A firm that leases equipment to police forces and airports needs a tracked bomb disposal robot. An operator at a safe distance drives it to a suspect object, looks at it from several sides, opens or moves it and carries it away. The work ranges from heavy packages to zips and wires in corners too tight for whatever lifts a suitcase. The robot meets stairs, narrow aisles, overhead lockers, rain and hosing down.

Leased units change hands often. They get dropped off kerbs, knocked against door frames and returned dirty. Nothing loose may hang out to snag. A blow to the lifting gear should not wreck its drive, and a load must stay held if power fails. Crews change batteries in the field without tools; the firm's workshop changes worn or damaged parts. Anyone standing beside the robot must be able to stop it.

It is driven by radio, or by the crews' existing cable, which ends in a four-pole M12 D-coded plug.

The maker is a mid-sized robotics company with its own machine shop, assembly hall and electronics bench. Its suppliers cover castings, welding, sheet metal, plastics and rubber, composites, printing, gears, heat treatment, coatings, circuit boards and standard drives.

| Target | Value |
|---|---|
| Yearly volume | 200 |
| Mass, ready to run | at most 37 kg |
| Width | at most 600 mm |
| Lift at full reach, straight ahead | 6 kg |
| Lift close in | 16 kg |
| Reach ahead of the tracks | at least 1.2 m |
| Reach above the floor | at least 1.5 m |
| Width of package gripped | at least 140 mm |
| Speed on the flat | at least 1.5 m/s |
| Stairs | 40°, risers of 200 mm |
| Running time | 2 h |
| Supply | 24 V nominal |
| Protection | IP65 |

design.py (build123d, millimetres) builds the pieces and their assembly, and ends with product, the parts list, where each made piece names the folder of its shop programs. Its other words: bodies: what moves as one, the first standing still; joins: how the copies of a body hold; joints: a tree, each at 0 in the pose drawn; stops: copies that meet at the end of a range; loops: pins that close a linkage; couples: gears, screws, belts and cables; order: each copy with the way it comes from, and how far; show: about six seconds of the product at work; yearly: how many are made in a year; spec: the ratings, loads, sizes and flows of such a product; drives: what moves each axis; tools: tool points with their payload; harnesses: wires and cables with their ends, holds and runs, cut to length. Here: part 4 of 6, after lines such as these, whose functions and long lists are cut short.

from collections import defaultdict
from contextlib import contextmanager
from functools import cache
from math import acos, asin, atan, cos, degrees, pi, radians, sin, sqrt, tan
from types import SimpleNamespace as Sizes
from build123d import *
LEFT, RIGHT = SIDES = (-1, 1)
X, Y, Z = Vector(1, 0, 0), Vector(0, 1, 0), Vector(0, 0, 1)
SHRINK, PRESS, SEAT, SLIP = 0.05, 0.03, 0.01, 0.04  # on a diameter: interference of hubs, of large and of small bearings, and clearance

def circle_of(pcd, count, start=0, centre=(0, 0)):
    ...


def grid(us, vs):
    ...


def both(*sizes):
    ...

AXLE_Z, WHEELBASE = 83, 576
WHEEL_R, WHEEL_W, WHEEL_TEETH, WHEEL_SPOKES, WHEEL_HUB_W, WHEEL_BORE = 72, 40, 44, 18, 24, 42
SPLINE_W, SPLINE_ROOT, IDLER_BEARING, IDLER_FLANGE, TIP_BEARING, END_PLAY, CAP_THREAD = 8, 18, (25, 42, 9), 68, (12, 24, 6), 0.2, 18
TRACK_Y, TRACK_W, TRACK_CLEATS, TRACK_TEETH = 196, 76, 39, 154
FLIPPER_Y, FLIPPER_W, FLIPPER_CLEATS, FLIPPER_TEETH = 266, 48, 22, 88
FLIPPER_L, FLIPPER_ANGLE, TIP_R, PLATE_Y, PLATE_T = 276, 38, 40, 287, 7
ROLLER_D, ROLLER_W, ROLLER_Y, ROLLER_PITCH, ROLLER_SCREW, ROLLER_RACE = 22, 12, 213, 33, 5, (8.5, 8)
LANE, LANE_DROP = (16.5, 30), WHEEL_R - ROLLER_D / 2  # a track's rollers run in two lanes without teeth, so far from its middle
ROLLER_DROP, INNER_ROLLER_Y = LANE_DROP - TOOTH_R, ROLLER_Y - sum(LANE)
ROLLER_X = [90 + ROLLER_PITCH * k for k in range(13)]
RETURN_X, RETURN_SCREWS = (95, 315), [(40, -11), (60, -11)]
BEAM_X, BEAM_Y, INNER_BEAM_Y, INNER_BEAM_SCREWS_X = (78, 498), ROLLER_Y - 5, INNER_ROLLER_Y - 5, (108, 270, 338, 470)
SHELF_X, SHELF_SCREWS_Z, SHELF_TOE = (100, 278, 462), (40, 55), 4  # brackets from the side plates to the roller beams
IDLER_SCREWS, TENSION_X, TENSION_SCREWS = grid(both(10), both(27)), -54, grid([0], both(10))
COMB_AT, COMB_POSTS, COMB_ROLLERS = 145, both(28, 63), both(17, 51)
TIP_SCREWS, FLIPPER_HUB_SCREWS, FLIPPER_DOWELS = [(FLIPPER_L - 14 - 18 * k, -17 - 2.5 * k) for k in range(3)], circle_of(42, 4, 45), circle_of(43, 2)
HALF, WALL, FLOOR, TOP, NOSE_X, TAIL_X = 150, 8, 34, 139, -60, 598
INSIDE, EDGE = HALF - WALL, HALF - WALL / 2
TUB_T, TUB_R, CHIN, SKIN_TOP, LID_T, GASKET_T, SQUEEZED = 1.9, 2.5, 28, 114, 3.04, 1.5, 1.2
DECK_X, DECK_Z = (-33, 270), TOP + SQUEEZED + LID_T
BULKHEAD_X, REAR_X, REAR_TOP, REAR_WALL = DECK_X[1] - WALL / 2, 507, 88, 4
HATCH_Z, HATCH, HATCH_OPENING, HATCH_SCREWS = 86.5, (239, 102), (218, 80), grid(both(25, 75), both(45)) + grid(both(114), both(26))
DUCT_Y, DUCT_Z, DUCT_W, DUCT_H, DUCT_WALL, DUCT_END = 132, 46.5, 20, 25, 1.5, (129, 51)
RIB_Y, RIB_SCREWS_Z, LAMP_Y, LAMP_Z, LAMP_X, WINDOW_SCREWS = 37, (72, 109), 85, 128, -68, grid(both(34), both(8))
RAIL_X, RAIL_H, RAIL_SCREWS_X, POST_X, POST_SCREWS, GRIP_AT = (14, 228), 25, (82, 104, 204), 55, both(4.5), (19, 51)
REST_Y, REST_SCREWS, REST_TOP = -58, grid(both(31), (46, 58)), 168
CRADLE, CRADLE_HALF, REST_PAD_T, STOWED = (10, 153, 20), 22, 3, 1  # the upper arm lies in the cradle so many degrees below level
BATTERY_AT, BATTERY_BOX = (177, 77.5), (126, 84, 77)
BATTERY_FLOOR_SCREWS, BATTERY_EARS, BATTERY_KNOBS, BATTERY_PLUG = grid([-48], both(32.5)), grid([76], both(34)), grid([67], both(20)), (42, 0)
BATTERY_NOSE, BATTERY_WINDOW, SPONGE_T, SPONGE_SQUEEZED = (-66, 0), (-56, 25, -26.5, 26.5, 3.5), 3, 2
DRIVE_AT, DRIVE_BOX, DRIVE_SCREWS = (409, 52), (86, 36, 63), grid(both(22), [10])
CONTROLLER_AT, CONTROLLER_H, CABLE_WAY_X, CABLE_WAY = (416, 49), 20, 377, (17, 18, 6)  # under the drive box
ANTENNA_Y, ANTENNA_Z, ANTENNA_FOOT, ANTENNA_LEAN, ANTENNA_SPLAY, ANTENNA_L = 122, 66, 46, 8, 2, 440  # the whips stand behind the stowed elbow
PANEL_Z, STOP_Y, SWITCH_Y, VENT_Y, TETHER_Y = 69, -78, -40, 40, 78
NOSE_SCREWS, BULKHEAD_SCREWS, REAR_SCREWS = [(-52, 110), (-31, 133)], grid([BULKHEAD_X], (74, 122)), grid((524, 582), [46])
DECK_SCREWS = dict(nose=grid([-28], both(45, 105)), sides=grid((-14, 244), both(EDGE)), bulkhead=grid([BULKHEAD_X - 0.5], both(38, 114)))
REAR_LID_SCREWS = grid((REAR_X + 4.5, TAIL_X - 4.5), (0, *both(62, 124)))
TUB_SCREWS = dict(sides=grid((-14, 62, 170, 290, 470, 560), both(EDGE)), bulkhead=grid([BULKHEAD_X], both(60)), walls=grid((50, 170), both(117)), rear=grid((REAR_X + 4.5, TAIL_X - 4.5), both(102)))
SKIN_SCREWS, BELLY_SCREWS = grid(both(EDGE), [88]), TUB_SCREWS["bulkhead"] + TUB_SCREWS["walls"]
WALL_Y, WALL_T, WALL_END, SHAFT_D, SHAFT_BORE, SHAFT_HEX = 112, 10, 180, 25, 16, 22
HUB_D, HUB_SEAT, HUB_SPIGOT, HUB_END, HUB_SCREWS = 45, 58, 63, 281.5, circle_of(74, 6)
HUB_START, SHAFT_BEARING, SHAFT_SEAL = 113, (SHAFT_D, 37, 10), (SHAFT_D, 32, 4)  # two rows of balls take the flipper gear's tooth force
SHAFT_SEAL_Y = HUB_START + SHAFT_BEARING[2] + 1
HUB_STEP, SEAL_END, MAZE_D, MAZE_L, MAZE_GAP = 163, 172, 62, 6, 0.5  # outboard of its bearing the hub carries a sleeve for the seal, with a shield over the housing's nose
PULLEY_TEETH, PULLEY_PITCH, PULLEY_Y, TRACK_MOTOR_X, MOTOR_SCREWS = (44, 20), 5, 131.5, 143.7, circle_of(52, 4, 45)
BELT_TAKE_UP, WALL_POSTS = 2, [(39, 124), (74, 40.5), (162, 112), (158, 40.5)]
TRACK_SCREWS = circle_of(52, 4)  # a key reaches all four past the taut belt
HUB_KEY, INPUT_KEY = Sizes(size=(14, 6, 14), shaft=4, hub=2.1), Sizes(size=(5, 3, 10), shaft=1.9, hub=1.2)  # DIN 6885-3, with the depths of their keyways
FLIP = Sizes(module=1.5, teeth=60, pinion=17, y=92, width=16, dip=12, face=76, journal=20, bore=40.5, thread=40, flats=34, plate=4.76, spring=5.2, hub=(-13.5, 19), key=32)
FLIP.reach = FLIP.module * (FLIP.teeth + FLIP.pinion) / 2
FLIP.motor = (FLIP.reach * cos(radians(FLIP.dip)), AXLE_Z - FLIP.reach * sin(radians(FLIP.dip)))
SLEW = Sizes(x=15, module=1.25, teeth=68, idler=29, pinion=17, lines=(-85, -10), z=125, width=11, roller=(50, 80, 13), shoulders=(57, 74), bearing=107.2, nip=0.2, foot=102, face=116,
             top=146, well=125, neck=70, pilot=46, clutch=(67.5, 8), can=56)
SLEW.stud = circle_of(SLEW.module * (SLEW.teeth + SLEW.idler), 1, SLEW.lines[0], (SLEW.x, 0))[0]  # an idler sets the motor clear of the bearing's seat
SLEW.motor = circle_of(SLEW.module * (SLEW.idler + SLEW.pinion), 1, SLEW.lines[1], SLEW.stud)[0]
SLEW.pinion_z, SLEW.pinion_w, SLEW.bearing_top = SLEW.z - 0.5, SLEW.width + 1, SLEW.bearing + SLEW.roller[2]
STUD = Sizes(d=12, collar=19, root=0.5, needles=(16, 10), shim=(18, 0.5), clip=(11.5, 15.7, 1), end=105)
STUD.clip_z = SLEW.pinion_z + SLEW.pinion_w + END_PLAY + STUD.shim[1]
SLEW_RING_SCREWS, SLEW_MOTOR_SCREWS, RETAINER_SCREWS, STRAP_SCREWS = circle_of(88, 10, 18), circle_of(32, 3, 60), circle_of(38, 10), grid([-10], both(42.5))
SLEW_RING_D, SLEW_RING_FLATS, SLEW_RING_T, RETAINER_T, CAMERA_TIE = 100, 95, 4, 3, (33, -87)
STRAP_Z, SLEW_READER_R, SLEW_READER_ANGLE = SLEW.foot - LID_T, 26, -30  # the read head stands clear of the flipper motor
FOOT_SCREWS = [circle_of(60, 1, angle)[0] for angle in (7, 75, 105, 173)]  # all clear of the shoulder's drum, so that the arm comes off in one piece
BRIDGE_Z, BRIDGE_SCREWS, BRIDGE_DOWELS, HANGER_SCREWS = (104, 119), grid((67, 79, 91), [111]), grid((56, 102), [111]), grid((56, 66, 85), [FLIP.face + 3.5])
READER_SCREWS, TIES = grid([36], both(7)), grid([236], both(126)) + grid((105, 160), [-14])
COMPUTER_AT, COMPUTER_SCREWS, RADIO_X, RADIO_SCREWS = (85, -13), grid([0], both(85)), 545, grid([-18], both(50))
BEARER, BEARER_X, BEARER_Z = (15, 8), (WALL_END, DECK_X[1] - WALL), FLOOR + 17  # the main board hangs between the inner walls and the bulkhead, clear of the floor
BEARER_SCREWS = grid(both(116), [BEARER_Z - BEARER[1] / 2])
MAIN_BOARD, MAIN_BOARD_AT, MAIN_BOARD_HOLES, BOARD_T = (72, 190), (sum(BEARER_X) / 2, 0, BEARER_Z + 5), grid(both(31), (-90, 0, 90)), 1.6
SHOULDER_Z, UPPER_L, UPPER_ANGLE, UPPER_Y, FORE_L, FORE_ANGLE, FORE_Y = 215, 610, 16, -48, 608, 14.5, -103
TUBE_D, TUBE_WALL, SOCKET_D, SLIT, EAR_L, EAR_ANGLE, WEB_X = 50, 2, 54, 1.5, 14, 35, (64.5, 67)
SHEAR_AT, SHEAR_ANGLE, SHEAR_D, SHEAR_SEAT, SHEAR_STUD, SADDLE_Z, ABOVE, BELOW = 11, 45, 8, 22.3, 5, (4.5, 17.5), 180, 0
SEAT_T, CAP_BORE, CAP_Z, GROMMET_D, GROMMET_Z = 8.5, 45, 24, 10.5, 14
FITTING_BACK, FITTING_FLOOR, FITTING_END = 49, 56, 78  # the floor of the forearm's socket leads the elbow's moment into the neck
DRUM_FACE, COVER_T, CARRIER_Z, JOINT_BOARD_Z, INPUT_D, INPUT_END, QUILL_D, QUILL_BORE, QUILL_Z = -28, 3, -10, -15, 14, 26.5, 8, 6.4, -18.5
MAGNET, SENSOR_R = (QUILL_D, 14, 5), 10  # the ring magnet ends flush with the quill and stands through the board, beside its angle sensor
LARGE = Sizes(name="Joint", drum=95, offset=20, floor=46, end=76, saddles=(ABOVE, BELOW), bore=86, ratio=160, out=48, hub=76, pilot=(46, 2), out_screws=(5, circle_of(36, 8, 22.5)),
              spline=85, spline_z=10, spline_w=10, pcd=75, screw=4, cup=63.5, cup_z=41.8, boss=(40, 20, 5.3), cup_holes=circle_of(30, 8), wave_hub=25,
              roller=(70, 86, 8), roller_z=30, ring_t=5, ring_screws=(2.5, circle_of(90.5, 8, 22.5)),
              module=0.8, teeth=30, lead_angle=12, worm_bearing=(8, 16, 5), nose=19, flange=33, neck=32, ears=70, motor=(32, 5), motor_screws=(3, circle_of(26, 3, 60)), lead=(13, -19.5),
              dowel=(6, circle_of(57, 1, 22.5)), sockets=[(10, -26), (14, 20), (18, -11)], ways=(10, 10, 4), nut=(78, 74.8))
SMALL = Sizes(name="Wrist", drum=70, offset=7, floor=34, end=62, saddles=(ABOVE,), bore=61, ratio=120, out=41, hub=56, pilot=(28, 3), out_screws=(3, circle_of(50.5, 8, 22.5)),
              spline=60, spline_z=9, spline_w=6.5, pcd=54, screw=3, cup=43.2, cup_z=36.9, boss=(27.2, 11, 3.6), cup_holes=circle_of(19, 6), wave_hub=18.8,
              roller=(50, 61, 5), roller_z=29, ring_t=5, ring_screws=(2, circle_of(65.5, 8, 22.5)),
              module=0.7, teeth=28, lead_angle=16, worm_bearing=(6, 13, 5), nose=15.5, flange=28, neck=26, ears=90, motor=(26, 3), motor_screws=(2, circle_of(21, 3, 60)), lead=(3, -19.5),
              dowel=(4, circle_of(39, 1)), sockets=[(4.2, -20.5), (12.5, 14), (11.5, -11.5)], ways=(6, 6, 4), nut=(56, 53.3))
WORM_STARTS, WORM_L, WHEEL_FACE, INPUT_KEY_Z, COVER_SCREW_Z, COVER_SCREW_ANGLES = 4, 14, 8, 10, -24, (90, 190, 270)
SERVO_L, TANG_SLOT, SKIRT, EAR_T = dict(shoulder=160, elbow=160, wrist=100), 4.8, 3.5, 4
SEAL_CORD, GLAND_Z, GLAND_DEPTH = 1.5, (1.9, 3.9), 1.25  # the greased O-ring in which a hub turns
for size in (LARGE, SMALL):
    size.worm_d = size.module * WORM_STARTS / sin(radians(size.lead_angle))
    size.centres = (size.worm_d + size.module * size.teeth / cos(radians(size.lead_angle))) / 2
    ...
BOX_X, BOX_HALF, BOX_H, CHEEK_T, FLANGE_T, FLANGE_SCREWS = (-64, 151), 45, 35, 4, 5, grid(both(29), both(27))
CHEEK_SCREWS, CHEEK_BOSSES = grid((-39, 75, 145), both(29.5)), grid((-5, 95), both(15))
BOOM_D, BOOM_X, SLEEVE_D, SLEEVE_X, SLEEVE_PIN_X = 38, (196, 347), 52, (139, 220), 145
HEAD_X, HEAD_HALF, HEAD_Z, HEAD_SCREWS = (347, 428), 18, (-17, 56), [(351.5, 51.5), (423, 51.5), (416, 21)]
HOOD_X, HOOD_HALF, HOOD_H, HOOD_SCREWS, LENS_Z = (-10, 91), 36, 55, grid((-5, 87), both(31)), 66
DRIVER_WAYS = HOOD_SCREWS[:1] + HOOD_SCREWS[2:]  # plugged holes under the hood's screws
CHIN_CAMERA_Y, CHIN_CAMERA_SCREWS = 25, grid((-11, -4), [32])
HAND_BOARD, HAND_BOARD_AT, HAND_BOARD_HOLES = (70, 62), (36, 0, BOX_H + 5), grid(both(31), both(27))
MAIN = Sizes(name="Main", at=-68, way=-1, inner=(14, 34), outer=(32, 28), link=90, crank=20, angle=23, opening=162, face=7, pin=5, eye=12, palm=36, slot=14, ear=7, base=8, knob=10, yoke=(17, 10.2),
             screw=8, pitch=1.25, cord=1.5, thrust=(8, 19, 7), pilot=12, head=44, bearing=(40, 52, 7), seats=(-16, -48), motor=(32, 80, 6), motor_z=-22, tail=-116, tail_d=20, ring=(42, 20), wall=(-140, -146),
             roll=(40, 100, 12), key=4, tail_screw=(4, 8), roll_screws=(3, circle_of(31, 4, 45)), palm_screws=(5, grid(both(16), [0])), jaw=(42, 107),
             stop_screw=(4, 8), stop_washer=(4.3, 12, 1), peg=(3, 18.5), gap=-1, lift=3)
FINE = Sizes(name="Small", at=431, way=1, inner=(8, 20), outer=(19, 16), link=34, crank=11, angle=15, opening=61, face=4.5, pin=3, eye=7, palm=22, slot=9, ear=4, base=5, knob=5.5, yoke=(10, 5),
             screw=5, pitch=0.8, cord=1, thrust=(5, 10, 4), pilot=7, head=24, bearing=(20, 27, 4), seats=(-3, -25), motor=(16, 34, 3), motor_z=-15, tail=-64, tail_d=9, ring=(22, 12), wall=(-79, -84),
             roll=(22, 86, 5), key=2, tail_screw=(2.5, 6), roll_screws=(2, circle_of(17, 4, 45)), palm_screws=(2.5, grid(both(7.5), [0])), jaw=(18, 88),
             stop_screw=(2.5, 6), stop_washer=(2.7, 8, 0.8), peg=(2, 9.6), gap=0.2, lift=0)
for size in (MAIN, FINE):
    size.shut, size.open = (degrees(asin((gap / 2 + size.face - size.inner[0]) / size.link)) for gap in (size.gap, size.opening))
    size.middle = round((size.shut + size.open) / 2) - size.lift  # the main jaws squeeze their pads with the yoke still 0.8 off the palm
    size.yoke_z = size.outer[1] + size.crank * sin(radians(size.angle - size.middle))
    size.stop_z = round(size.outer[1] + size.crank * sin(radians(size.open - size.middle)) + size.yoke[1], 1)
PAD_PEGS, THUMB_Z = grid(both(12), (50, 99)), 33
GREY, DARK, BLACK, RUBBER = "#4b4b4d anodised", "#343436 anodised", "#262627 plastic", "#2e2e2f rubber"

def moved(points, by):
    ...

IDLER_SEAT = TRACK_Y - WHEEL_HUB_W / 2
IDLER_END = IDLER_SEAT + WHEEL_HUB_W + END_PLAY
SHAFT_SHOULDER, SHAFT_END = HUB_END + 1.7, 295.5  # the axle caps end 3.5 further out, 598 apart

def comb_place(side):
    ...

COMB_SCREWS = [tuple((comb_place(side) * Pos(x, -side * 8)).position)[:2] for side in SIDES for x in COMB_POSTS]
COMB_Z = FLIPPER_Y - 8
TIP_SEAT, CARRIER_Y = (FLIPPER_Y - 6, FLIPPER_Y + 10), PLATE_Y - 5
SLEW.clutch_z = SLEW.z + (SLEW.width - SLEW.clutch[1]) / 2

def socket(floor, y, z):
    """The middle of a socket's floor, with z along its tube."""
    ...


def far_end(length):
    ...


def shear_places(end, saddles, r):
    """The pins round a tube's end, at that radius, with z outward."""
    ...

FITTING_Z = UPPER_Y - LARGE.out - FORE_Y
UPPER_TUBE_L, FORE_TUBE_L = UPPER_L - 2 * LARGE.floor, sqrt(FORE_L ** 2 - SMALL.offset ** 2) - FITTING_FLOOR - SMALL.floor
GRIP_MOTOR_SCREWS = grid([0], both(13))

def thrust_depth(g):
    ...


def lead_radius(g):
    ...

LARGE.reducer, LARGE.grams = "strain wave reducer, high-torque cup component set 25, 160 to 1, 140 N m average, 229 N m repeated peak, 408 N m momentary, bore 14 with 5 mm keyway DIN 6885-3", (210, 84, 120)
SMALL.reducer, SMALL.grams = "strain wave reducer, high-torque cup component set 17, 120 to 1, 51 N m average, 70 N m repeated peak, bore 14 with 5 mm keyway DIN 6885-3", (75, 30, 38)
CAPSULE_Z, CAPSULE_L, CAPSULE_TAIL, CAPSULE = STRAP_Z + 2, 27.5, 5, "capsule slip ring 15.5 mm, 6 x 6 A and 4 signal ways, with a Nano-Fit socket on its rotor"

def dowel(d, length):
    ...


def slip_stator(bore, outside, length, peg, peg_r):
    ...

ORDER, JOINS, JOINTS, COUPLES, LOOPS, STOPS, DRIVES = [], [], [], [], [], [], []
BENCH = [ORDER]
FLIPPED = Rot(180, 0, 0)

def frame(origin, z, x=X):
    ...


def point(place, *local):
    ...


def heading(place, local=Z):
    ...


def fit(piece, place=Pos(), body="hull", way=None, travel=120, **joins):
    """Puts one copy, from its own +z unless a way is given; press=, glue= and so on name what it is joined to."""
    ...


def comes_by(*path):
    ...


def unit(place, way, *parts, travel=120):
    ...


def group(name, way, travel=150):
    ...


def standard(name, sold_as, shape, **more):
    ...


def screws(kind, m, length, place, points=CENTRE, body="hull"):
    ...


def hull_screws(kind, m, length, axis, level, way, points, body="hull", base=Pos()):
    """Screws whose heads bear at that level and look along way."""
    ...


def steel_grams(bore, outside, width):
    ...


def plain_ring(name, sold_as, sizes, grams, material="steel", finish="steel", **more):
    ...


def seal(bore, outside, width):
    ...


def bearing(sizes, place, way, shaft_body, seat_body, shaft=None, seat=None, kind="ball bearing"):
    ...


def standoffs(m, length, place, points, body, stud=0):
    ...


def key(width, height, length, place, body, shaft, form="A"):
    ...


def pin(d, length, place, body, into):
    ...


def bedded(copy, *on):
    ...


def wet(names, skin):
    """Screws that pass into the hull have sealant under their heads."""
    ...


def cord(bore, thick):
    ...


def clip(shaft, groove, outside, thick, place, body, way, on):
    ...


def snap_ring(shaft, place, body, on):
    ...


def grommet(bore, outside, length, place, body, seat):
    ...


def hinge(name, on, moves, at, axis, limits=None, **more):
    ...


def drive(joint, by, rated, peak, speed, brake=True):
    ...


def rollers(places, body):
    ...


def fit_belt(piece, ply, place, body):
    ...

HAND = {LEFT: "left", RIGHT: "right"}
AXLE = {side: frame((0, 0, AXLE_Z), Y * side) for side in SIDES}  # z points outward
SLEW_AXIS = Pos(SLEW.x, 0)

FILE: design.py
def build_slew_drive():
    bridge = fit("Bridge")
    for (x, z), side in grid(BRIDGE_DOWELS, SIDES):
        pin(6, 16, frame((x, side * (WALL_Y - 8), z), Y * side), "hull", bridge)
    stud = fit("Idler stud", Pos(*SLEW.stud), press=bridge)
    place, (first, second) = Pos(*SLEW.motor, SLEW.face), SLEW.lines
    phase = first + 180 + (180 + first * SLEW.teeth) / SLEW.idler  # in each mesh a gap meets a tooth
    turn = Rot(0, 0, second + 180 + (180 + (second - phase) * SLEW.idler) / SLEW.pinion)
    motor = unit(place, -Z, ("Slew motor", "hull"), ("Slew motor shaft", "slew pinion", turn))
    screws("Sunk", 3, 8, Pos(*SLEW.motor, BRIDGE_Z[1]), SLEW_MOTOR_SCREWS)
    rings = bearing(SLEW.roller, SLEW_AXIS * Pos(0, 0, SLEW.bearing), Z, "turret", "hull", seat=bridge, kind="crossed roller bearing")
    clamp = SLEW_AXIS * Pos(0, 0, BRIDGE_Z[1] + SLEW.nip)  # ring and retainer bear on the bearing alone
    fit("Slew ring", clamp)
    screws("Sunk", 4, 12, clamp * Pos(0, 0, SLEW_RING_T), SLEW_RING_SCREWS)
    small = fit("Slew pinion", Pos(*SLEW.motor, SLEW.pinion_z) * turn, "slew pinion", glue=motor[1])
    with group("slew idler", Z):  # its needles and both meshes are greased for life
        place, (cup, width) = Pos(*SLEW.stud, SLEW.pinion_z), STUD.needles
        idler = fit("Slew idler", place * Rot(0, 0, phase), "slew idler")
        needles = plain_ring("Idler needle cup", "drawn cup needle roller bearing HK1210, 12 x 16 x 10", (STUD.d + SLIP, cup, width, 0.3), 4.6, "bearing steel")
        fit(needles, place * Pos(0, 0, (SLEW.pinion_w - width) / 2), "slew idler", press=idler)
    fit(plain_ring("Idler shim", "shim washer DIN 988, 12 x 18 x 0.5", (STUD.d + 0.1, *STUD.shim), 0.5), Pos(*SLEW.stud, STUD.clip_z - STUD.shim[1]))
    clip(STUD.d, *STUD.clip, Pos(*SLEW.stud, STUD.clip_z), "hull", Z, stud)
    with group("slew spindle", Z):
        hub = fit("Slew spindle", SLEW_AXIS, "turret", press=rings[0])
        band = plain_ring("Tolerance ring", "split tolerance ring 70 x 8, corrugated spring band for torque limiting, slips at 70 N m", (SLEW.clutch[0] - SHRINK, SLEW.neck + 0.1 + SHRINK, SLEW.clutch[1]), 7, "stainless spring steel 301", flexible=True)
        gear = fit("Slew gear", SLEW_AXIS, "turret", press=fit(band, SLEW_AXIS * Pos(0, 0, SLEW.clutch_z), "turret", "opened", press=hub))
        snap_ring(SLEW.neck, SLEW_AXIS * Pos(0, 0, SLEW.z + SLEW.width), "turret", hub)
    under = SLEW_AXIS * Pos(0, 0, SLEW.bearing) * FLIPPED
    retainer = fit("Slew retainer", under, "turret")
    screws("Sunk", 4, 12, under * Pos(0, 0, RETAINER_T), RETAINER_SCREWS, "turret")
    fit(plain_ring("Slew encoder ring", "axial magnetic encoder ring 57 x 47 x 1.4, absolute", (2 * SLEW_READER_R - 5, 2 * SLEW_READER_R + 5, 1.4), 7.5), under * Pos(0, 0, RETAINER_T), "turret", glue=retainer)
    place = SLEW_AXIS * Pos(0, 0, STRAP_Z)
    with group("slip ring", -Z):
        strap = fit("Slip ring strap", place)
        capsule = unit(SLEW_AXIS * Pos(0, 0, CAPSULE_Z), Z, ("Slew slip ring", "hull"), ("Slew slip rotor", "turret"))
        slot = place * Rot(0, 0, SLEW_READER_ANGLE)
        fit("Slew reader", slot, way=heading(slot, -Y), glue=strap)
    JOINS.extend([[capsule[0], strap, "glue"], [capsule[1], hub, "glue"]])
    screws("Button", 3, 8, place * FLIPPED, STRAP_SCREWS)
    hinge("slew", "hull", "turret", (SLEW.x, 0, SLEW.bearing + SLEW.roller[2] / 2), Z)
    hinge("slew idler", "hull", "slew idler", (*SLEW.stud, SLEW.pinion_z + SLEW.pinion_w / 2), Z)
    hinge("slew pinion", "hull", "slew pinion", (*SLEW.motor, SLEW.face), Z)
    COUPLES.append({"follows": "slew idler", "drive": "slew", "ratio": -SLEW.teeth / SLEW.idler, "between": [idler, gear]})
    COUPLES.append({"follows": "slew pinion", "drive": "slew idler", "ratio": -SLEW.idler / SLEW.pinion, "between": [small, idler]})
    drive("slew", motor, 40, 55, 30)

def build_track_drive(side):
    axle, out, hand = AXLE[side], Y * side, HAND[side]
    track, rotor = f"{hand} track", f"{hand} motor"
    place = axle * Pos(TRACK_MOTOR_X, 0, WALL_Y)
    with group(f"{hand} wall", out, 330):
        wall = fit(f"Inner wall {hand}")
        if side == RIGHT:
            bush = plain_ring("Pinion bush", "wrapped bush 20 x 23 x 10, PTFE on steel", (FLIP.journal, FLIP.journal + 3, WALL_T, 0.3), 7.5)
            fit(bush, frame((FLIP.motor[0], WALL_Y, FLIP.motor[1]), Y), press=wall)
        with group(f"{hand} track motor", -out):
            motor = unit(place, out, ("Track motor", "hull"), ("Track motor shaft", rotor))
            small = fit("Motor pulley", axle * Pos(TRACK_MOTOR_X, 0, PULLEY_Y), rotor)
            screws("Set", 4, 4, axle * Pos(TRACK_MOTOR_X + 11.9, 0, PULLEY_Y - 13) * Rot(0, 90, 0), body=rotor)
        screws("Cap", 5, 12, place * Pos(0, 0, 4), TRACK_SCREWS)
        if side == LEFT:
            fit("Flipper reader", axle * Pos(0, 0, WALL_Y) * FLIPPED)
            screws("Cap", 3, 20, axle * Pos(0, 0, WALL_Y - 14) * FLIPPED, READER_SCREWS)
    hull_screws("Cap", 4, 12, "y", side * (WALL_Y + 5), side, BRIDGE_SCREWS)
    with group(f"{hand} hub", out, 200):
        hub = fit("Drive hub", axle, track)
        fit(seal(*SHAFT_SEAL), axle * Pos(0, 0, SHAFT_SEAL_Y), track, -out, press=hub)
        bearing(SHAFT_BEARING, axle * Pos(0, 0, HUB_START), -out, "flippers", track, "Flipper shaft-1", hub, "double-row angular contact ball bearing 3805,")
        fit("Shaft bush", axle * Pos(0, 0, HUB_END), track, press=hub)
        key(*HUB_KEY.size, axle * Pos(0, HUB_D / 2 - HUB_KEY.shaft, PULLEY_Y), track, hub, "B")
        large = fit("Hub pulley", axle * Pos(0, 0, PULLEY_Y), track, -out)
        bearing((HUB_D, HUB_SEAT, 7), axle * Pos(0, 0, WALL_Y + WALL_T - 7), -out, track, "hull", hub)
    band = fit("Timing belt", axle * Pos(0, 0, PULLEY_Y), way="wound")
    hinge(track, "hull", track, point(axle, 0, 0, HALF), -Y)
    hinge(rotor, "hull", rotor, place.position, -Y)
    COUPLES.append({"follows": rotor, "drive": track, "between": [small, large], "belt": band})
    drive(track, motor, 11, 20, 1340)


def build_flipper_drive():
    place = frame((FLIP.motor[0], FLIP.face, FLIP.motor[1]), Y)
    turn = Rot(0, 0, FLIP.dip * (1 + FLIP.teeth / FLIP.pinion))  # a gap meets the gear's tooth
    with group("flipper motor", -Z):
        fit("Motor hanger")
        motor = unit(place, -Y, ("Flipper motor", "hull"), ("Flipper motor shaft", "flipper pinion", turn))
        screws("Cap", 5, 12, place * Pos(0, 0, 4), MOTOR_SCREWS)
        small = fit("Flipper pinion", place * Pos(0, 0, FLIP.y - 1 - FLIP.face) * turn, "flipper pinion", glue=motor[1])
    hull_screws("Cap", 4, 16, "z", BRIDGE_Z[1] - 7, 1, HANGER_SCREWS)
    clutch = AXLE[RIGHT] * Pos(0, 0, FLIP.y)
    with group("flipper shaft", -X - Z * 0.2):
        shaft = fit("Flipper shaft", AXLE[RIGHT], "flippers")
        key(8, 5, FLIP.key, clutch * Pos(0, SHAFT_D / 2 - 3.1, 3), "flippers", shaft)
        with group("slip clutch", Y, 240):  # its nut is set to slip at 165 N m, and as outriggers the flippers hold 115; the teeth get an air-drying MoS2 film, so no grease comes near the linings
            keyed, seat = clutch * Rot(0, 0, 90), 3 - FLIP.plate - FLIP.spring
            fit("Clutch hub", keyed, "flippers", glue=shaft)
            fit("Friction disc", clutch * Pos(0, 0, FLIP.width - 5), "flippers", -Y)
            gear = fit("Flipper gear", clutch, "flippers", -Y)
            fit("Friction disc", clutch * Pos(0, 0, 3), "flippers", -Y)
            fit("Pressure plate", keyed * Pos(0, 0, seat + FLIP.spring), "flippers", -Y)
            fit("Clutch spring", keyed * Pos(0, 0, seat), "flippers", -Y)
            fit("Clutch nut", keyed * Pos(0, 0, seat - 6), "flippers", -Y)
            screws("Set", 3, 8, keyed * frame((0, FLIP.flats / 2 + 8, seat - 3), Y), body="flippers")
        fit(plain_ring("Flipper encoder ring", "magnetic encoder ring 41, bore 25, absolute 18 bit", (SHAFT_D + SLIP, 41, 8), 45), AXLE[LEFT] * Pos(0, 0, 100), "flippers", travel=220, glue=shaft)
    hinge("flippers", "hull", "flippers", (0, 0, AXLE_Z), Y)
    hinge("flipper pinion", "hull", "flipper pinion", place.position, Y)
    COUPLES.append({"follows": "flipper pinion", "drive": "flippers", "ratio": -FLIP.teeth / FLIP.pinion, "between": [small, gear]})
    drive("flippers", motor, 80, 160, 90)


def fit_bearer(place):
    fit("Board bearer", place, way=heading(place, X))
    hull_screws("Cap", 3, 20, "x", BEARER[0], 1, BEARER_SCREWS, base=place)


def build_hull():
    tub = fit("Tub")
    for x, y in TIES:
        fit("Tie mount", Pos(x, y, FLOOR), glue=tub)
    for y in both(RIB_Y):
        fit("Nose rib", frame((NOSE_X - TUB_T, y, 0), -X, -Y), glue=tub)
    hull_screws("Button", 3, 8, "x", NOSE_X, 1, grid(both(RIB_Y), RIB_SCREWS_Z[:1]))
    with group("drive frame", Z):
        build_slew_drive()
        build_flipper_drive()
        for side in SIDES:
            build_track_drive(side)
        fit_bearer(Pos(BEARER_X[0], 0))
    fit("Tie mount", frame((WALL_END, WALL_Y + WALL_T / 2, 88), X, Z), glue="Inner wall right-1")
    fit("Tie mount", Pos(*CAMERA_TIE, BRIDGE_Z[1]), glue="Bridge-1")
    with group("bulkhead", Z):
        bulkhead = fit("Bulkhead", glue=tub)
        fit_bearer(Pos(BEARER_X[1], 0) * Rot(0, 0, 180))
    for y in both(DUCT_Y):
        grommet(14, 16.5, WALL, frame((DECK_X[1] - WALL, y, DUCT_Z), X, Y), "hull", bulkhead)
    with group("rear block", Z):
        block = fit("Rear block", glue=tub)
        for y in both(DUCT_END[0]):
            grommet(9, 11.5, 8, frame((REAR_X + 8, y, DUCT_END[1]), -X, Y), "hull", block)
        for piece, y in (("Stop button", STOP_Y), ("Power switch", SWITCH_Y), ("Rear camera", 0), ("Vent", VENT_Y), ("Tether socket", TETHER_Y)):
            fit(piece, frame((TAIL_X, y, PANEL_Z), X, Y))
            fit("Panel nut", frame((TAIL_X - REAR_WALL, y, PANEL_Z), -X, Y), travel=30)
        for side in SIDES:
            fit("Antenna", Pos(TAIL_X, side * ANTENNA_Y, ANTENNA_Z) * Rot(-side * ANTENNA_SPLAY, 0, 0), way=X)
            fit("Antenna nut", frame((TAIL_X - REAR_WALL, side * ANTENNA_Y, ANTENNA_Z), -X, Z), travel=20)
        fit("Rest pad", Pos(REAR_X, REST_Y), glue=fit("Arm rest", Pos(REAR_X, REST_Y), way=-X))
        hull_screws("Cap", 4, 12, "x", REAR_X - 5.5, -1, moved(REST_SCREWS, (REST_Y, 0)))
    with group("nose", Z):
        nose = fit("Nose", glue=tub)
        for y in both(LAMP_Y):
            fit("Nose camera", frame((LAMP_X + 17, y, LAMP_Z), -X, Y), glue=nose)
            fit("Nose window", frame((LAMP_X + 2, y, LAMP_Z), -X, Y), glue=nose)
            screws("Cap", 2, 6, frame((LAMP_X, y, LAMP_Z), -X, Y), WINDOW_SCREWS)
    for side in SIDES:
        axle, out, track, hub = AXLE[side], Y * side, f"{HAND[side]} track", f"Drive hub-{SIDES.index(side) + 1}"
        duct = fit("Duct", frame((0, side * DUCT_Y, DUCT_Z), out), way=Z)
        with group(f"{HAND[side]} side plate", out, 180):
            plate = fit(f"Side plate {HAND[side]}")
            for x in SHELF_X:
                fit("Shelf bracket", Pos(x, 0) * Rot(0, 0, 90 - 90 * side), way=out, glue=plate)
            hull_screws("Sunk", 4, 16, "y", side * INSIDE, -side, grid(SHELF_X, SHELF_SCREWS_Z))
        bedded(duct, tub, bulkhead, block)
        bedded(plate, tub, nose, bulkhead, block, duct)
        hull_screws("Sunk", 4, 14, "y", side * HALF, side, NOSE_SCREWS + BULKHEAD_SCREWS + REAR_SCREWS)
        post = plain_ring("Wall post", "aluminium spacer 5.3 x 10 x 20", (5.3, 10, INSIDE - WALL_Y - WALL_T), 3, "aluminium", "aluminium")
        for x, z in WALL_POSTS:  # they lead the arm's and the axle's loads into the side plate
            fit(post, frame((x, side * (WALL_Y + WALL_T), z), out), way=Z)
            if z < AXLE_Z:
                comes_by(X * (200 - x), Z * 120)
        wet(hull_screws("Sunk", 5, 35, "y", side * HALF, side, WALL_POSTS), plate)
        with group(f"{HAND[side]} hub housing", out, 180):
            seat = fit("Hub housing", axle, glue=plate)
            bearing((HUB_D, HUB_SEAT, 7), axle * Pos(0, 0, 156), -out, track, "hull", hub, seat)
            fit(seal(HUB_D, HUB_SEAT, 7), axle * Pos(0, 0, SEAL_END - 7), press=seat)
        screws("Cap", 4, 12, axle * Pos(0, 0, HALF + 5), HUB_SCREWS)
        with group(f"{HAND[side]} seal sleeve", out, 180):
            sleeve = fit("Seal sleeve", axle * Pos(0, 0, HUB_STEP), track, glue=hub)
            fit("Seal shield", axle, track, press=sleeve)
        fit("Track controller", frame((CONTROLLER_AT[0], side * HALF, CONTROLLER_AT[1]), out), glue=plate)  # with heat-conducting adhesive; it is plugged in the open, and its box goes over it
    bedded(tub, "Inner wall left-1", "Inner wall right-1")
    hull_screws("Button", 3, 8, "z", FLOOR - TUB_T, -1, TUB_SCREWS["sides"] + TUB_SCREWS["rear"])
    fit("Belly plate", Pos(0, 0, FLOOR - 2 * TUB_T), way=-Z, glue=tub)
    hull_screws("Sealing", 3, 10, "z", FLOOR - 2 * TUB_T, -1, BELLY_SCREWS)
    hull_screws("Button", 3, 8, "x", NOSE_X - TUB_T, -1, SKIN_SCREWS)
    for n, y in enumerate(both(RIB_Y), 1):
        wet(hull_screws("Cap", 3, 40, "x", NOSE_X - TUB_T - 5, -1, [(y, RIB_SCREWS_Z[1])]), f"Nose rib-{n}")
    standoffs(3, 5, Pos(*MAIN_BOARD_AT[:2], BEARER_Z), MAIN_BOARD_HOLES, "hull", 4)
    fit("Main board", Pos(MAIN_BOARD_AT))
    screws("Button", 3, 5, Pos(MAIN_BOARD_AT) * Pos(0, 0, BOARD_T), MAIN_BOARD_HOLES)
    fit("Computer", Pos(*COMPUTER_AT, BRIDGE_Z[1]))
    screws("Button", 3, 8, Pos(*COMPUTER_AT, BRIDGE_Z[1] + 2), COMPUTER_SCREWS)
    fit("Radio", Pos(RADIO_X, 0, FLOOR))
    hull_screws("Sealing", 3, 8, "z", FLOOR - TUB_T, -1, moved(RADIO_SCREWS, (RADIO_X, 0)))


def build_side(side):
    axle, out, hand = AXLE[side], Y * side, HAND[side]
    track, idler, tip = f"{hand} track", f"{hand} idler", f"{hand} tip"
    with group(f"{hand} inner rollers", -Z):
        fit("Roller beam", Pos(0, side * INNER_BEAM_Y))
        rollers([frame((x, side * INNER_ROLLER_Y, AXLE_Z - LANE_DROP), out) for x in ROLLER_X], "hull")
    fit("Roller beam", Pos(0, side * BEAM_Y), way=-Z)
    hull_screws("Button", 3, 8, "z", FLOOR, 1, grid(INNER_BEAM_SCREWS_X, [side * INNER_BEAM_Y]))
    hull_screws("Button", 3, 12, "z", FLOOR + SHELF_TOE, 1, grid(SHELF_X, [side * BEAM_Y]))
    box = frame((BATTERY_AT[0], side * HALF, BATTERY_AT[1]), out)
    fit("Battery box", box, glue=f"Side plate {hand}-1")
    screws("Sunk", 4, 10, box * Pos(0, 0, 3), BATTERY_FLOOR_SCREWS)
    screws("Cap", 4, 40, box * Pos(0, 0, 33), BATTERY_EARS)
    fit("Battery pad", box * Pos(0, 0, 3))
    fit("Battery", box)
    lid = box * Pos(0, 0, BATTERY_BOX[2] + SPONGE_SQUEEZED)
    fit("Battery gasket", lid * Pos(0, 0, -SPONGE_SQUEEZED))
    fit("Battery lid", lid)
    screws("Knurled", 4, 12, lid * Pos(0, 0, LID_T), BATTERY_KNOBS + [BATTERY_NOSE])  # the flipper's belt passes 6.5 from their flat heads
    box = frame((DRIVE_AT[0], side * HALF, DRIVE_AT[1]), out, X * -side)
    cover = fit("Drive box", box, glue=f"Side plate {hand}-1")
    wet(screws("Cap", 4, 65, box * Pos(0, 0, DRIVE_BOX[2] - 4.5), DRIVE_SCREWS), cover)
    for x in RETURN_X:
        place = frame((x, side * HALF, AXLE_Z + LANE_DROP), out)
        fit(f"Return bracket {hand}", place)
        hull_screws("Cap", 4, 40, "y", side * (HALF + 33), side, moved(RETURN_SCREWS, (x, AXLE_Z + LANE_DROP)))
    rollers([frame((x, side * ROLLER_Y, z), out) for x, z in grid(ROLLER_X, [AXLE_Z - LANE_DROP]) + grid(RETURN_X, [AXLE_Z + LANE_DROP])], "hull")
    rear = axle * Pos(WHEELBASE, 0)
    fit("Idler axle", rear)
    screws("Cap", 4, 16, rear * Pos(0, 0, HALF + 9), IDLER_SCREWS)
    with group(f"{hand} tensioner", out):
        fit("Tension block", rear * Pos(TENSION_X, 0, HALF))
        screws("Button", 5, 30, rear * Pos(-IDLER_FLANGE / 2 - 30, 0, HALF + 5.5) * Rot(0, -90, 0))
    screws("Cap", 4, 16, rear * Pos(TENSION_X, 0, HALF + 9), TENSION_SCREWS)
    with group(idler, out):
        rear_wheel = fit("Idler wheel", rear * Pos(0, 0, TRACK_Y), idler)
        for z, way in ((IDLER_SEAT, -out), (IDLER_SEAT + WHEEL_HUB_W - IDLER_BEARING[2], out)):
            bearing(IDLER_BEARING, rear * Pos(0, 0, z), way, "hull", idler, seat=rear_wheel)
    front_wheel = fit("Drive wheel", axle * Pos(0, 0, TRACK_Y), track)
    main_belt = fit_belt("Track", "Track ply", axle * Pos(0, 0, TRACK_Y), "hull")
    fit("Axle cap", rear * Pos(0, 0, IDLER_END))
    fit("Wheel spacer", axle * Pos(0, 0, TRACK_Y + WHEEL_HUB_W / 2), track)
    flipper_wheel = fit("Drive wheel", axle * Pos(0, 0, FLIPPER_Y), track)
    clip(35, 33, 44, 1.5, axle * Pos(0, 0, FLIPPER_Y + WHEEL_HUB_W / 2), track, out, f"Drive hub-{SIDES.index(side) + 1}")
    flipper = frame((0, 0, AXLE_Z), out, (-cos(radians(FLIPPER_ANGLE)), 0, sin(radians(FLIPPER_ANGLE))))
    end, face = flipper * Pos(FLIPPER_L, 0), flipper * Pos(0, 0, PLATE_Y + PLATE_T)
    with group(f"{hand} flipper", out):
        fit("Flipper plate", flipper, "flippers")
        hub = fit("Flipper hub", flipper, "flippers", -out)
        for x, y in FLIPPER_DOWELS:
            pin(5, 12, face * Pos(x, y, -12), "flippers", hub)
        screws("Sunk", 4, 12, face, FLIPPER_HUB_SCREWS, "flippers")
        for edge in SIDES:
            comb = flipper * comb_place(edge) * Rot(0, 0, 90 - 90 * edge)
            fit("Roller comb", comb, "flippers", -out)
            rollers([comb * Pos(x, 0, COMB_Z) * FLIPPED for x in COMB_ROLLERS], "flippers")
        screws("Sunk", 3, 12, face, COMB_SCREWS, "flippers")
        with group(tip, -out):
            fit("Tip carrier", flipper, "flippers")
            with group(f"{hand} tip wheel", -out):
                tip_wheel = fit("Tip wheel", end, tip)
                for z, way in ((TIP_SEAT[0], -out), (TIP_SEAT[1] - TIP_BEARING[2], out)):
                    bearing(TIP_BEARING, end * Pos(0, 0, z), way, "flippers", tip, seat=tip_wheel)
            stub = end * Pos(0, 0, TIP_SEAT[0] - END_PLAY) * FLIPPED
            fit(plain_ring("Tip washer", "large washer ISO 7093 M5", (5.3, 15, 1.2), 1.5, finish="blackened steel"), stub, "flippers")
            screws("Cap", 5, 10, stub * Pos(0, 0, 1.2), body="flippers")
        screws("Button", 4, 8, face * Pos(0, 0, -3.5), TIP_SCREWS, "flippers")
    fit("Axle cap", flipper * Pos(0, 0, SHAFT_END + 0.5), "flippers")
    flipper_belt = fit_belt("Flipper belt", "Flipper ply", frame((0, side * FLIPPER_Y, AXLE_Z), -Y, heading(flipper, X)), "flippers")
    hinge(idler, "hull", idler, point(rear, 0, 0, TRACK_Y), -Y)
    hinge(tip, "flippers", tip, point(end, 0, 0, FLIPPER_Y), -Y)
    COUPLES.append({"follows": idler, "drive": track, "between": [rear_wheel, front_wheel], "belt": main_belt})
    COUPLES.append({"follows": tip, "drive": track, "between": [tip_wheel, flipper_wheel], "belt": flipper_belt})


def close_hull():
    hatch = frame((DECK_X[1], 0, HATCH_Z), X, Y)
    fit("Hatch gasket", hatch)
    fit("Hatch", hatch * Pos(0, 0, SQUEEZED))
    screws("Button", 3, 8, hatch * Pos(0, 0, SQUEEZED + TUB_T), HATCH_SCREWS)
    fit("Rear gasket", Pos(0, 0, REAR_TOP))
    fit("Rear lid", Pos(0, 0, REAR_TOP + SQUEEZED))
    screws("Sunk", 3, 8, Pos(0, 0, REAR_TOP + SQUEEZED + LID_T), REAR_LID_SCREWS)
    fit("Deck gasket", Pos(0, 0, TOP))
    fit("Deck", Pos(0, 0, TOP + SQUEEZED))
    screws("Sunk", 3, 10, Pos(0, 0, DECK_Z), sum(DECK_SCREWS.values(), []))
    lip = plain_ring("Slew seal", "face lip seal 70 x 76, NBR, free height 3.5", (SLEW.neck, 76, round(SLEW.top - DECK_Z, 2)), 3, "rubber NBR", "black rubber")
    fit(lip, SLEW_AXIS * Pos(0, 0, DECK_Z), "turret", press="Slew spindle-1")


def fit_handles():
    for side in SIDES:
        rail = Pos(0, side * EDGE, DECK_Z)
        grip = frame((POST_X, side * (EDGE + GRIP_AT[0]), DECK_Z + RAIL_H + GRIP_AT[1]), X, Y)
        with group(f"{HAND[side]} handle", Z):
            fit("Handle rail", rail)
            fit("Handle post", rail * Pos(POST_X, 0, RAIL_H) * Rot(0, 0, 90 - 90 * side))
            screws("Cap", 4, 16, rail * Pos(POST_X, 0, 17) * FLIPPED, grid(POST_SCREWS, [0]))
            fit("Handle bar", grip * Pos(0, 0, 9))
            screws("Cap", 6, 25, grip * Pos(0, 0, -3) * FLIPPED)
        screws("Cap", 4, 30, rail * Pos(0, 0, 18), grid(RAIL_SCREWS_X, [0]))


def build_pitch_joint(name, s, place, case, output, sense, ratings):
    """case carries the housing and the motor, output the hub."""
    axis, along, kind = heading(place), heading(place, X), s.name
    level = lambda z: place * Pos(0, 0, z)
    facing = lambda z: place * Pos(0, 0, z) * Rot(0, 180, 0)  # looks at the cover
    rotor, screw_body = f"{name} input", f"{name} worm"
    drum = fit(f"{kind} housing", place, case)
    grommet(5.2, 6.2, 3, place * frame((s.floor - 3, *s.lead), X, Y), case, drum)
    fit(f"{kind} circular spline", place, case, -axis)
    hull_screws("Cap", s.screw, 4 * s.screw, "z", s.spline_z, -1, s.spline_screws, case, place)
    with group(f"{name} output", axis):
        hub = fit(f"{kind} hub", place * s.clock, output)
        bearing(s.roller, level(s.roller_z), -axis, output, case, hub, drum, "crossed roller bearing")
        fit(f"{kind} nut", place, output, -axis)
        pin(s.dowel[0], 2 * s.dowel[0], place * s.clock * Pos(*s.dowel[1][0], s.cup_z + 0.3), output, hub)
        for x, y in s.cup_dowels:
            pin(5, 2 * s.screw + 4, place * s.clock * Pos(x, y, s.cup_z - s.boss[2]), output, hub)
        tube = fit(f"{kind} quill", place, output, -axis, glue=hub)
        cup = fit(f"{kind} flexspline", place * s.clock, output, -axis)
        screws("Cap", 5, 2 * s.screw + 4, place * s.clock * Pos(0, 0, s.cup_z - s.boss[2]) * FLIPPED, s.cup_screws, output)
    with group(f"{name} ring", axis):
        fit(f"{kind} ring", level(s.ring_z), case)  # flange sealant fills the nip's gap
        fit(cord(s.hub, SEAL_CORD), level(s.ring_z + sum(GLAND_Z) / 2), case, "opened")
    screws("Cap", s.ring_screws[0], 8, level(s.ring_z + s.ring_t - s.ring_screws[0]), s.ring_screws[1], case)
    with group(rotor, -axis):
        shaft = fit("Input shaft", place, rotor)
        gear = fit(f"{kind} wheel", place * Rot(0, 0, 90 + 180 / s.teeth), rotor, press=shaft)
        bearing((12, 21, 5), level(-13), -axis, rotor, case, shaft)
        key(*INPUT_KEY.size, place * Pos(0, INPUT_D / 2 - INPUT_KEY.shaft, INPUT_KEY_Z), rotor, shaft)
        wave = fit(f"{kind} wave generator", place, rotor)
        clip(INPUT_D, 13.4, 18, 1, level(s.spline_z + s.spline_w), rotor, axis, shaft)
        bearing((QUILL_D, 12, 3.5), level(INPUT_END - 3.5), axis, output, rotor, seat=shaft)
    with group(f"{name} carrier", -axis):
        fit(f"{kind} carrier", place, case)
        sizes = (s.screw + 0.2, 2 * s.screw, s.spline_z - CARRIER_Z)
        post = plain_ring(f"{kind} post", "aluminium spacer {} x {} x {}".format(*sizes), sizes, round(steel_grams(*sizes) / 2.8, 1), "aluminium", "aluminium")
        for x, y in s.posts:
            fit(post, level(CARRIER_Z) * Pos(x, y), case, travel=30)
    line = place * frame((0, s.centres, 0), X, Y)  # the worm's axis
    with group(f"{name} motor", along):
        sleeve = fit(f"{kind} cartridge", line, case)
        front = bearing(s.worm_bearing, line * Pos(0, 0, s.worm_seats[0]), -along, screw_body, case, seat=sleeve)
        # A tube backs the front bearing's inner ring while the worm goes in; the rear bearing follows, pushed by both its rings
        thread_of, (journal, _, width) = fit(f"{kind} worm", line, screw_body, -along, press=front[0]), s.worm_bearing
        bearing(s.worm_bearing, line * Pos(0, 0, s.worm_seats[1]), along, screw_body, case, thread_of, sleeve)
        clip(journal, journal - 0.4, journal + 2.2, 0.8, line * Pos(0, 0, s.worm_seats[1] + width), screw_body, along, thread_of)
        motor = unit(line * Pos(0, 0, s.motor_face) * FLIPPED, along, (f"{name.capitalize()} motor", case), (f"{name.capitalize()} motor shaft", screw_body))
        screws("Cap", s.motor_screws[0], 8, line * Pos(0, 0, s.motor_face - 2.8) * FLIPPED, s.motor_screws[1], case)
    BENCH[-1][-1].update(lead=s.worm_lead, at=line.position)  # the worm winds itself into mesh
    screws("Cap", 3, 10, line * Pos(0, 0, s.floor + EAR_T), s.ear_screws, case)
    fit(plain_ring("Encoder magnet", "ring magnet 14 x 8 x 5, N45H, magnetised across", MAGNET, 3.9, "neodymium", "nickel"), level(QUILL_Z), output, -axis, glue=tube)
    fit(f"{kind} board", facing(JOINT_BOARD_Z), case)
    screws("Cap", s.screw, 40, facing(JOINT_BOARD_Z - BOARD_T), s.posts, case)
    hinge(rotor, case, rotor, place.position, axis)
    hinge(screw_body, case, screw_body, point(line, 0, 0, 14), along)
    COUPLES.append({"follows": rotor, "drive": name, "ratio": sense * s.ratio, "between": [wave, cup], "unit": True})
    COUPLES.append({"follows": screw_body, "drive": rotor, "ratio": s.teeth / WORM_STARTS, "between": [thread_of, gear]})
    drive(name, motor, *ratings)


def close_pitch_joint(name, s, place, case):
    with group(f"{name} cover", -heading(place)):
        fit(f"{s.name} cover", place, case)
        fit(cord(s.bore - 2, 1), place * Pos(0, 0, -26.65), case, "opened")
    for angle in COVER_SCREW_ANGLES:
        screws("Set", 3, 4, place * Rot(0, 0, angle) * Pos(s.bore / 2 + 3.95, 0, COVER_SCREW_Z) * Rot(0, 90, 0), body=case)


def clamp_screw(place, centre, up, outside, end, body):
    screws("Cap", 4, 14, place * Pos(0, *centre) * Rot(up, 0, 0) * Pos(end - EAR_L / 2, outside / 2 + 2.5, -6.5) * FLIPPED, body=body)


def fit_tube(piece, place, length, far_saddles, body, **joins):
    with group(piece.lower(), heading(place), 200):
        tube = fit(piece, place, body, **joins)
        for end, saddles in ((place, LARGE.saddles), (place * far_end(length), far_saddles)):
            for angle in (saddle + turn for saddle in saddles for turn in both(SHEAR_ANGLE)):
                fit("Saddle nut", end * Rot(0, 0, angle), body, -heading(end), 40, glue=tube)
    return tube


def tube_pins(end, saddles, body):
    for place in shear_places(end, saddles, SHEAR_SEAT):
        fit("Tube pin", place, body, travel=20)


slope = lambda angle: Vector(cos(radians(angle)), 0, sin(radians(angle)))
FORE_TUBE_ANGLE = FORE_ANGLE - degrees(asin(SMALL.offset / FORE_L))
SHOULDER_AT = Vector(SLEW.x, 0, SHOULDER_Z)
ELBOW_AT = SHOULDER_AT + slope(UPPER_ANGLE) * UPPER_L
WRIST_AT = ELBOW_AT + slope(180 - FORE_ANGLE) * FORE_L
SHOULDER = frame(SHOULDER_AT + Y * UPPER_Y, Y, slope(UPPER_ANGLE))
ELBOW = frame(ELBOW_AT + Y * UPPER_Y, -Y, -slope(UPPER_ANGLE))
WRIST = frame(WRIST_AT + Y * FORE_Y, Y, slope(-FORE_TUBE_ANGLE))
BRACKET = frame(SHOULDER_AT + Y * (UPPER_Y + LARGE.out), Y)
FITTING = frame(ELBOW_AT + Y * (UPPER_Y - LARGE.out), -Y, slope(180 - FORE_TUBE_ANGLE))
FLANGE = frame(WRIST_AT + Y * (FORE_Y + SMALL.out), Y)
LINK = Pos(WRIST_AT + Y * (FORE_Y + SMALL.out + FLANGE_T + BOX_HALF))
for size in (MAIN, FINE):
    size.place = LINK * frame((size.at, 0, 0), X * size.way, Y)


def clocked(s, angle):
    """The joint with its hub turned to suit the piece that it carries."""
    return Sizes(**vars(s), clock=Rot(0, 0, angle))

def build_roll(g, case):
    """The roll motor, and the spindle with the grip motor in it."""
    place, kind, name = g.place, g.name, g.name.lower()
    hand, axis, level = f"{name} palm", heading(place), lambda z: place * Pos(0, 0, z)
    roll = unit(level(g.wall[1]), -axis, (f"{kind} roll motor", "wrist box"), (f"{kind} roll motor shaft", hand))
    screws("Sunk", g.roll_screws[0], 10, level(g.wall[0]), g.roll_screws[1], "wrist box")
    sold_as = f"through-bore slip ring {g.tail_d} x {g.ring[0]} x {g.ring[1]}, 2 x 3 A and 4 signal ways"
    split = g.motor[0] + 0.5
    stator = standard(f"{kind} slip ring", sold_as, (slip_stator, split + 0.1, *g.ring, *g.peg), grams=round(g.ring[0] * g.ring[1] / 35), material="plastic", finish=BLACK)
    rotor = plain_ring(f"{kind} slip rotor", sold_as, (g.tail_d + SLIP, split, g.ring[1] - 1), round(g.ring[0] * g.ring[1] / 50), "plastic", "brass")
    with group(f"{name} spindle", axis, 180):
        shaft = fit(f"{kind} spindle", place, hand)
        bearing(g.bearing, level(g.seats[0] - g.bearing[2]), -axis, hand, "wrist box", shaft, case)
        fit(f"{kind} spacer", level(g.seats[1] + g.bearing[2]), "wrist box", -axis)
        bearing(g.bearing, level(g.seats[1]), -axis, hand, "wrist box", shaft, case)
        snap_ring(g.bearing[0], level(g.seats[1]) * FLIPPED, hand, shaft)
        grip = unit(level(g.motor_z), -axis, (f"{kind} grip motor", hand), (f"{kind} grip motor shaft", f"{name} screw"))
        if g is MAIN:
            screws("Cap", 3, 10, level(g.motor_z + 6), GRIP_MOTOR_SCREWS, hand)
        else:
            JOINS.append([grip[0], shaft, "glue"])
        with group(f"{name} tail", -axis):  # its slip ring's leads are soldered to the motor before it goes in
            end = fit(f"{kind} tail", place, hand)
            if g is MAIN:
                grommet(3.2, 4.2, 10.5, place * Pos(0, lead_radius(g), g.tail - 2), hand, end)
            rings = unit(level(g.wall[0]), -axis, (stator, "wrist box"), (rotor, hand, Pos(0, 0, 1)))
        for out in (-X, -Y):
            screws("Set", *g.tail_screw, level(g.tail + 4.5) * frame(out * (g.motor[0] / 2 + 1.6), out, Z), body=hand)
    if g is FINE:
        screws("Set", 3, 5, place * frame((0, HEAD_Z[0] + 0.1, sum(g.seats) / 2), -Y), body="wrist box")
    JOINS.append([rings[1], end, "glue"])
    hinge(f"{name} roll", "wrist box", hand, point(place, 0, 0, g.seats[0]), axis, None if g is MAIN else [-180, 180])
    drive(f"{name} roll", roll, *((15, 22) if g is MAIN else (3, 4)), 60)
    drive(f"{name} grip", grip, *((3100, 3400) if g is MAIN else (450, 550)), 2.6, False)  # at the yoke, for 300 and 60 N at the jaws


def build_gripper(g):
    place, kind, name = g.place, g.name, g.name.lower()
    hand, turning, slider = f"{name} palm", f"{name} screw", f"{name} yoke"
    axis, up, level = heading(place), heading(place, Y), lambda z: place * Pos(0, 0, z)
    bore, outside, height = g.thrust
    sold_as = f"thrust ball bearing {bore} x {outside} x {height}"
    race = plain_ring(f"{kind} thrust race", sold_as, (bore, outside - 0.3, height / 2), steel_grams(bore, outside, 0.4 * height))
    seat = plain_ring(f"{kind} thrust seat", sold_as, (bore + 0.3, outside, height / 2), steel_grams(bore, outside, 0.4 * height))
    unit(level(-thrust_depth(g)), axis, (seat, hand), (race, turning, Pos(0, 0, height / 2)))
    spindle_screw = fit(f"{kind} lead screw", place, turning)
    unit(level(-height), axis, (race, turning), (seat, hand, Pos(0, 0, height / 2)))
    fit(cord(g.screw, g.cord), level(g.cord / 2), hand)
    base = fit(f"{kind} palm", place, hand)
    screws("Cap", g.palm_screws[0], round(2.4 * g.palm_screws[0]), level(g.base - g.palm_screws[0]), g.palm_screws[1], hand)
    nut = fit(f"{kind} yoke", level(g.yoke_z), slider)
    washer = plain_ring(f"{kind} stop washer", f"large washer ISO 7093 M{g.stop_screw[0]}", g.stop_washer, steel_grams(*g.stop_washer), finish="blackened steel")
    stop = fit(washer, level(g.stop_z), turning)
    screws("Cap", *g.stop_screw, level(g.stop_z + g.stop_washer[2]), body=turning)
    travel = [round(z - g.yoke_z, 2) for z in (g.outer[1] + g.crank * sin(radians(g.shut - g.middle)), g.stop_z - g.yoke[1])]
    STOPS.append({"joint": f"{name} grip", "at": travel[1], "between": [nut, stop]})
    JOINTS.append({"name": f"{name} grip", "type": "slide", "on": hand, "moves": slider, "at": point(place, 0, 0, g.yoke_z), "axis": axis, "range": travel})
    hinge(turning, hand, turning, place.position, axis)
    COUPLES.append({"follows": turning, "drive": f"{name} grip", "ratio": -360 / g.pitch, "between": [spindle_screw, nut]})

    def pivot(at, start, length, body, into, side=1):
        pin(g.pin, length, frame(at.position + up * side * start, up * side, axis), body, into)

    for side in SIDES:
        half = place * Rot(0, 0, 90 - 90 * side)
        crank, strut, jaw = (f"{name} {HAND[side]} {part}" for part in ("crank", "link", "jaw"))
        outer, inner = (half * Pos(x, 0, z) * Rot(0, g.angle, 0) for x, z in (g.outer, g.inner))
        outer_end, inner_end = outer * Pos(0, 0, g.link), inner * Pos(0, 0, g.link)
        tip = inner_end * Rot(0, -g.angle, 0)
        fit(f"{kind} outer link", outer, crank, heading(half, X))
        pivot(outer, -g.palm / 2, g.palm, hand, base)
        fit(f"{kind} inner link", inner, strut)
        for end in SIDES:
            pivot(inner, g.slot / 2 + (2 if g is MAIN else 0.5), 16 if g is MAIN else 10, hand, base, end)
        with group(jaw, axis):
            knuckle = fit(f"{kind} finger", tip, jaw)
            if g is MAIN:
                fit("Jaw pad", tip * frame((-2, 0, 0), -X, -Y), jaw, glue=knuckle)
            else:
                fit("Blade", tip * frame((-1.5, 0, 0), -X, -Y), jaw)
                screws("Thumb", 3, 12, tip * frame((7.5, 0, THUMB_Z), X, Y), body=jaw)
        pivot(outer_end, -g.palm / 2, g.palm, jaw, knuckle)
        pivot(inner_end, -g.palm / 2 - g.ear, g.palm + 2 * g.ear, jaw, knuckle)
        hinge(crank, hand, crank, outer.position, up)
        hinge(strut, hand, strut, inner.position, up)
        hinge(jaw, crank, jaw, outer_end.position, up)
        knob = point(outer, -g.crank * cos(radians(g.middle)), 0, -g.crank * sin(radians(g.middle)))
        LOOPS.append({"between": [slider, crank], "type": "slot", "at": knob, "axis": up, "along": heading(half, X)})
        LOOPS.append({"between": [jaw, strut], "at": inner_end.position, "axis": up})


def build_link():
    body, half = "wrist box", BOX_HALF - CHEEK_T
    case = fit("Wrist frame", LINK, body)
    standoffs(3, 5, LINK * Pos(*HAND_BOARD_AT[:2], BOX_H), HAND_BOARD_HOLES, body, 4)
    fit("Hand board", LINK * Pos(HAND_BOARD_AT), body)
    screws("Button", 3, 5, LINK * Pos(HAND_BOARD_AT) * Pos(0, 0, BOARD_T), HAND_BOARD_HOLES, body)
    with group("chin camera", -Z):
        fit("Chin camera", LINK * frame((BOX_X[0] + 3, CHIN_CAMERA_Y, -BOX_H - 12), -X, Y), body, Z, glue=fit("Chin housing", LINK, body))
    hull_screws("Button", 3, 8, "z", 3 - BOX_H, 1, CHIN_CAMERA_SCREWS, body, LINK)
    comes_by(Z * 12, Y * 40)
    fit("Tie mount", LINK * Pos(35, 29, 3 - BOX_H), body, Y, glue=case)
    build_roll(MAIN, case)
    fit("Roll retainer", MAIN.place * Pos(0, 0, MAIN.seats[0]), body)
    screws("Sunk", 3, 8, MAIN.place * Pos(0, 0, MAIN.seats[0] + LID_T), circle_of(60, 4, 45), body)
    rearward = LINK * frame((0, 0, 0), X, Y)
    sleeve = fit("Boom sleeve", rearward, body, glue=case)
    for side in SIDES:
        hull_screws("Set", 4, 10, "z", side * (BOX_H - 0.6), side, [(SLEEVE_PIN_X, 0)], body, LINK)
    boom = fit("Boom", rearward * Pos(0, 0, BOOM_X[0]), body, glue=sleeve)
    with group("boom head", X):
        head = fit("Boom head", LINK, body, clamp=boom)
        build_roll(FINE, head)
        fit("Boom camera", LINK * frame((HEAD_X[1], 0, 39), X, Y), body, glue=head)
    clamp_screw(LINK * Pos(HEAD_X[0], 0) * Rot(0, 0, 180), (0, 0), 90, BOOM_D + 5, 23, body)
    for g in (MAIN, FINE):
        build_gripper(g)


def build_arm():
    half = BOX_HALF - CHEEK_T
    bracket = fit("Shoulder bracket", BRACKET, "turret", Z)
    screws("Cap", 5, 12, SLEW_AXIS * Pos(0, 0, SLEW.top + 3), FOOT_SCREWS, "turret")
    hinge("shoulder", "turret", "upper arm", point(SHOULDER, 0, 0, LARGE.roller_z), Y, [UPPER_ANGLE - 220, UPPER_ANGLE + STOWED])
    STOPS.append({"joint": "shoulder", "at": UPPER_ANGLE + STOWED, "between": ["Upper tube-1", "Rest pad-1"]})
    hinge("elbow", "upper arm", "forearm", point(ELBOW, 0, 0, LARGE.roller_z), Y, [-22, 318])
    hinge("wrist", "forearm", "wrist box", point(WRIST, 0, 0, SMALL.roller_z), Y, [-170, 170])
    with group("shoulder", -Y):
        build_pitch_joint("shoulder", clocked(LARGE, UPPER_ANGLE + 90), SHOULDER, "upper arm", "turret", 1, (140, 229, 20))  # the reducer's limits; the motor gives 170 without end
    grommet(4, GROMMET_D, 6, BRACKET * frame((0, 30, GROMMET_Z), -Y), "turret", bracket)
    screws("Cap", 5, 14, BRACKET * Pos(0, 0, SEAT_T), LARGE.out_screws[1], "turret")
    seat = socket(LARGE.floor, LARGE.offset, 0)
    tube = fit_tube("Upper tube", SHOULDER * seat, UPPER_TUBE_L, LARGE.saddles, "upper arm", clamp="Joint housing-1")
    clamp_screw(SHOULDER, (LARGE.offset, 0), 180, SOCKET_D, LARGE.end, "upper arm")
    tube_pins(SHOULDER * seat, LARGE.saddles, "upper arm")
    with group("elbow", heading(SHOULDER, X), 200):
        build_pitch_joint("elbow", clocked(LARGE, -UPPER_ANGLE - FORE_TUBE_ANGLE), ELBOW, "upper arm", "forearm", 1, (140, 229, 25))
    JOINS.append([tube, "Joint housing-2", "clamp"])
    clamp_screw(ELBOW, (LARGE.offset, 0), 180, SOCKET_D, LARGE.end, "upper arm")
    tube_pins(ELBOW * seat, LARGE.saddles, "upper arm")
    with group("forearm", heading(FITTING)):
        fitting, seat = fit("Elbow fitting", FITTING, "forearm"), FITTING * socket(FITTING_FLOOR, 0, FITTING_Z)
        tube = fit_tube("Fore tube", seat, FORE_TUBE_L, SMALL.saddles, "forearm", clamp=fitting)
        clamp_screw(FITTING, (0, FITTING_Z), 180, SOCKET_D, FITTING_END, "forearm")
        tube_pins(seat, LARGE.saddles, "forearm")
    screws("Cap", 5, 14, FITTING * Pos(0, 0, SEAT_T), LARGE.out_screws[1], "forearm")
    with group("wrist", heading(FITTING, X)):
        build_pitch_joint("wrist", clocked(SMALL, -FORE_TUBE_ANGLE), WRIST, "forearm", "wrist box", -1, (45, 70, 30))
        fit("Wrist flange", FLANGE, "wrist box")
        screws("Sunk", 3, 8, FLANGE * Pos(0, 0, FLANGE_T), SMALL.out_screws[1], "wrist box")
        fit("Tie mount", LINK * frame((50, -half, 4), Y), "wrist box", glue=fit("Cheek left", LINK * frame((0, -half, 0), -Y), "wrist box", Y))
        screws("Sunk", 4, 10, FLANGE * Pos(0, 0, FLANGE_T + CHEEK_T), FLANGE_SCREWS, "wrist box")
    JOINS.append([tube, "Wrist housing-1", "clamp"])
    clamp_screw(WRIST, (SMALL.offset, 0), 180, SOCKET_D, SMALL.end, "forearm")
    tube_pins(WRIST * socket(SMALL.floor, SMALL.offset, 0), SMALL.saddles, "forearm")
    with group("link 3", Y):
        build_link()
    hull_screws("Sunk", 3, 10, "y", -BOX_HALF, -1, CHEEK_SCREWS, "wrist box", LINK)


def close_arm():
    body = "wrist box"
    grommet(3, GROMMET_D, 6, FITTING * frame((30, 0, GROMMET_Z), -X, Y), "forearm", "Elbow fitting-1")
    for place, on, seat in ((BRACKET, "turret", "Shoulder bracket-1"), (FITTING, "forearm", "Elbow fitting-1")):
        fit("Hub cap", place * Pos(0, 0, CAP_Z), on, travel=30, press=seat)
    close_pitch_joint("shoulder", LARGE, SHOULDER, "upper arm")
    close_pitch_joint("elbow", LARGE, ELBOW, "upper arm")
    close_pitch_joint("wrist", SMALL, WRIST, "forearm")
    with group("camera hood", Z):
        hood = fit("Camera hood", LINK, body)
        fit("Zoom camera", LINK * frame((HOOD_X[0] + 3, 0, LENS_Z), -X, Y), body, glue=hood)
        comes_by(X * 5, Z * -70)
        fit("Camera glass", LINK * frame((HOOD_X[0], 0, LENS_Z), -X, Y), body, glue=hood)
        fit("Camera bezel", LINK * Pos(HOOD_X[0], 0), body, -X)
        hull_screws("Cap", 2.5, 6, "x", HOOD_X[0] - 1.4, -1, grid(both(30), (BOX_H + 16, BOX_H + HOOD_H - 6)), body, LINK)
    for hood_screw in HOOD_SCREWS:
        hull_screws("Button", 3, 8, "z", BOX_H - 3, -1, [hood_screw], body, LINK)
        comes_by(Z * -9, Y * 80)
    stopper = standard("Blanking plug", "rubber blanking plug 6.5 x 3", (dowel, 6.5, 3), grams=0.1, material="rubber", finish="black rubber")
    for way in DRIVER_WAYS:
        fit(stopper, LINK * Pos(*way, -BOX_H), body, -Z, 20, press="Wrist frame-1")
    fit("Cheek right", LINK * frame((0, BOX_HALF - CHEEK_T, 0), Y), body)
    hull_screws("Sunk", 3, 10, "y", BOX_HALF, 1, CHEEK_SCREWS, body, LINK)
    fit("Head cover", LINK, body, Y)
    hull_screws("Button", 2.5, 8, "y", HEAD_HALF, 1, HEAD_SCREWS, body, LINK)


build_hull()
for hull_side in SIDES:
    build_side(hull_side)
close_hull()
build_arm()
close_arm()
fit_handles()
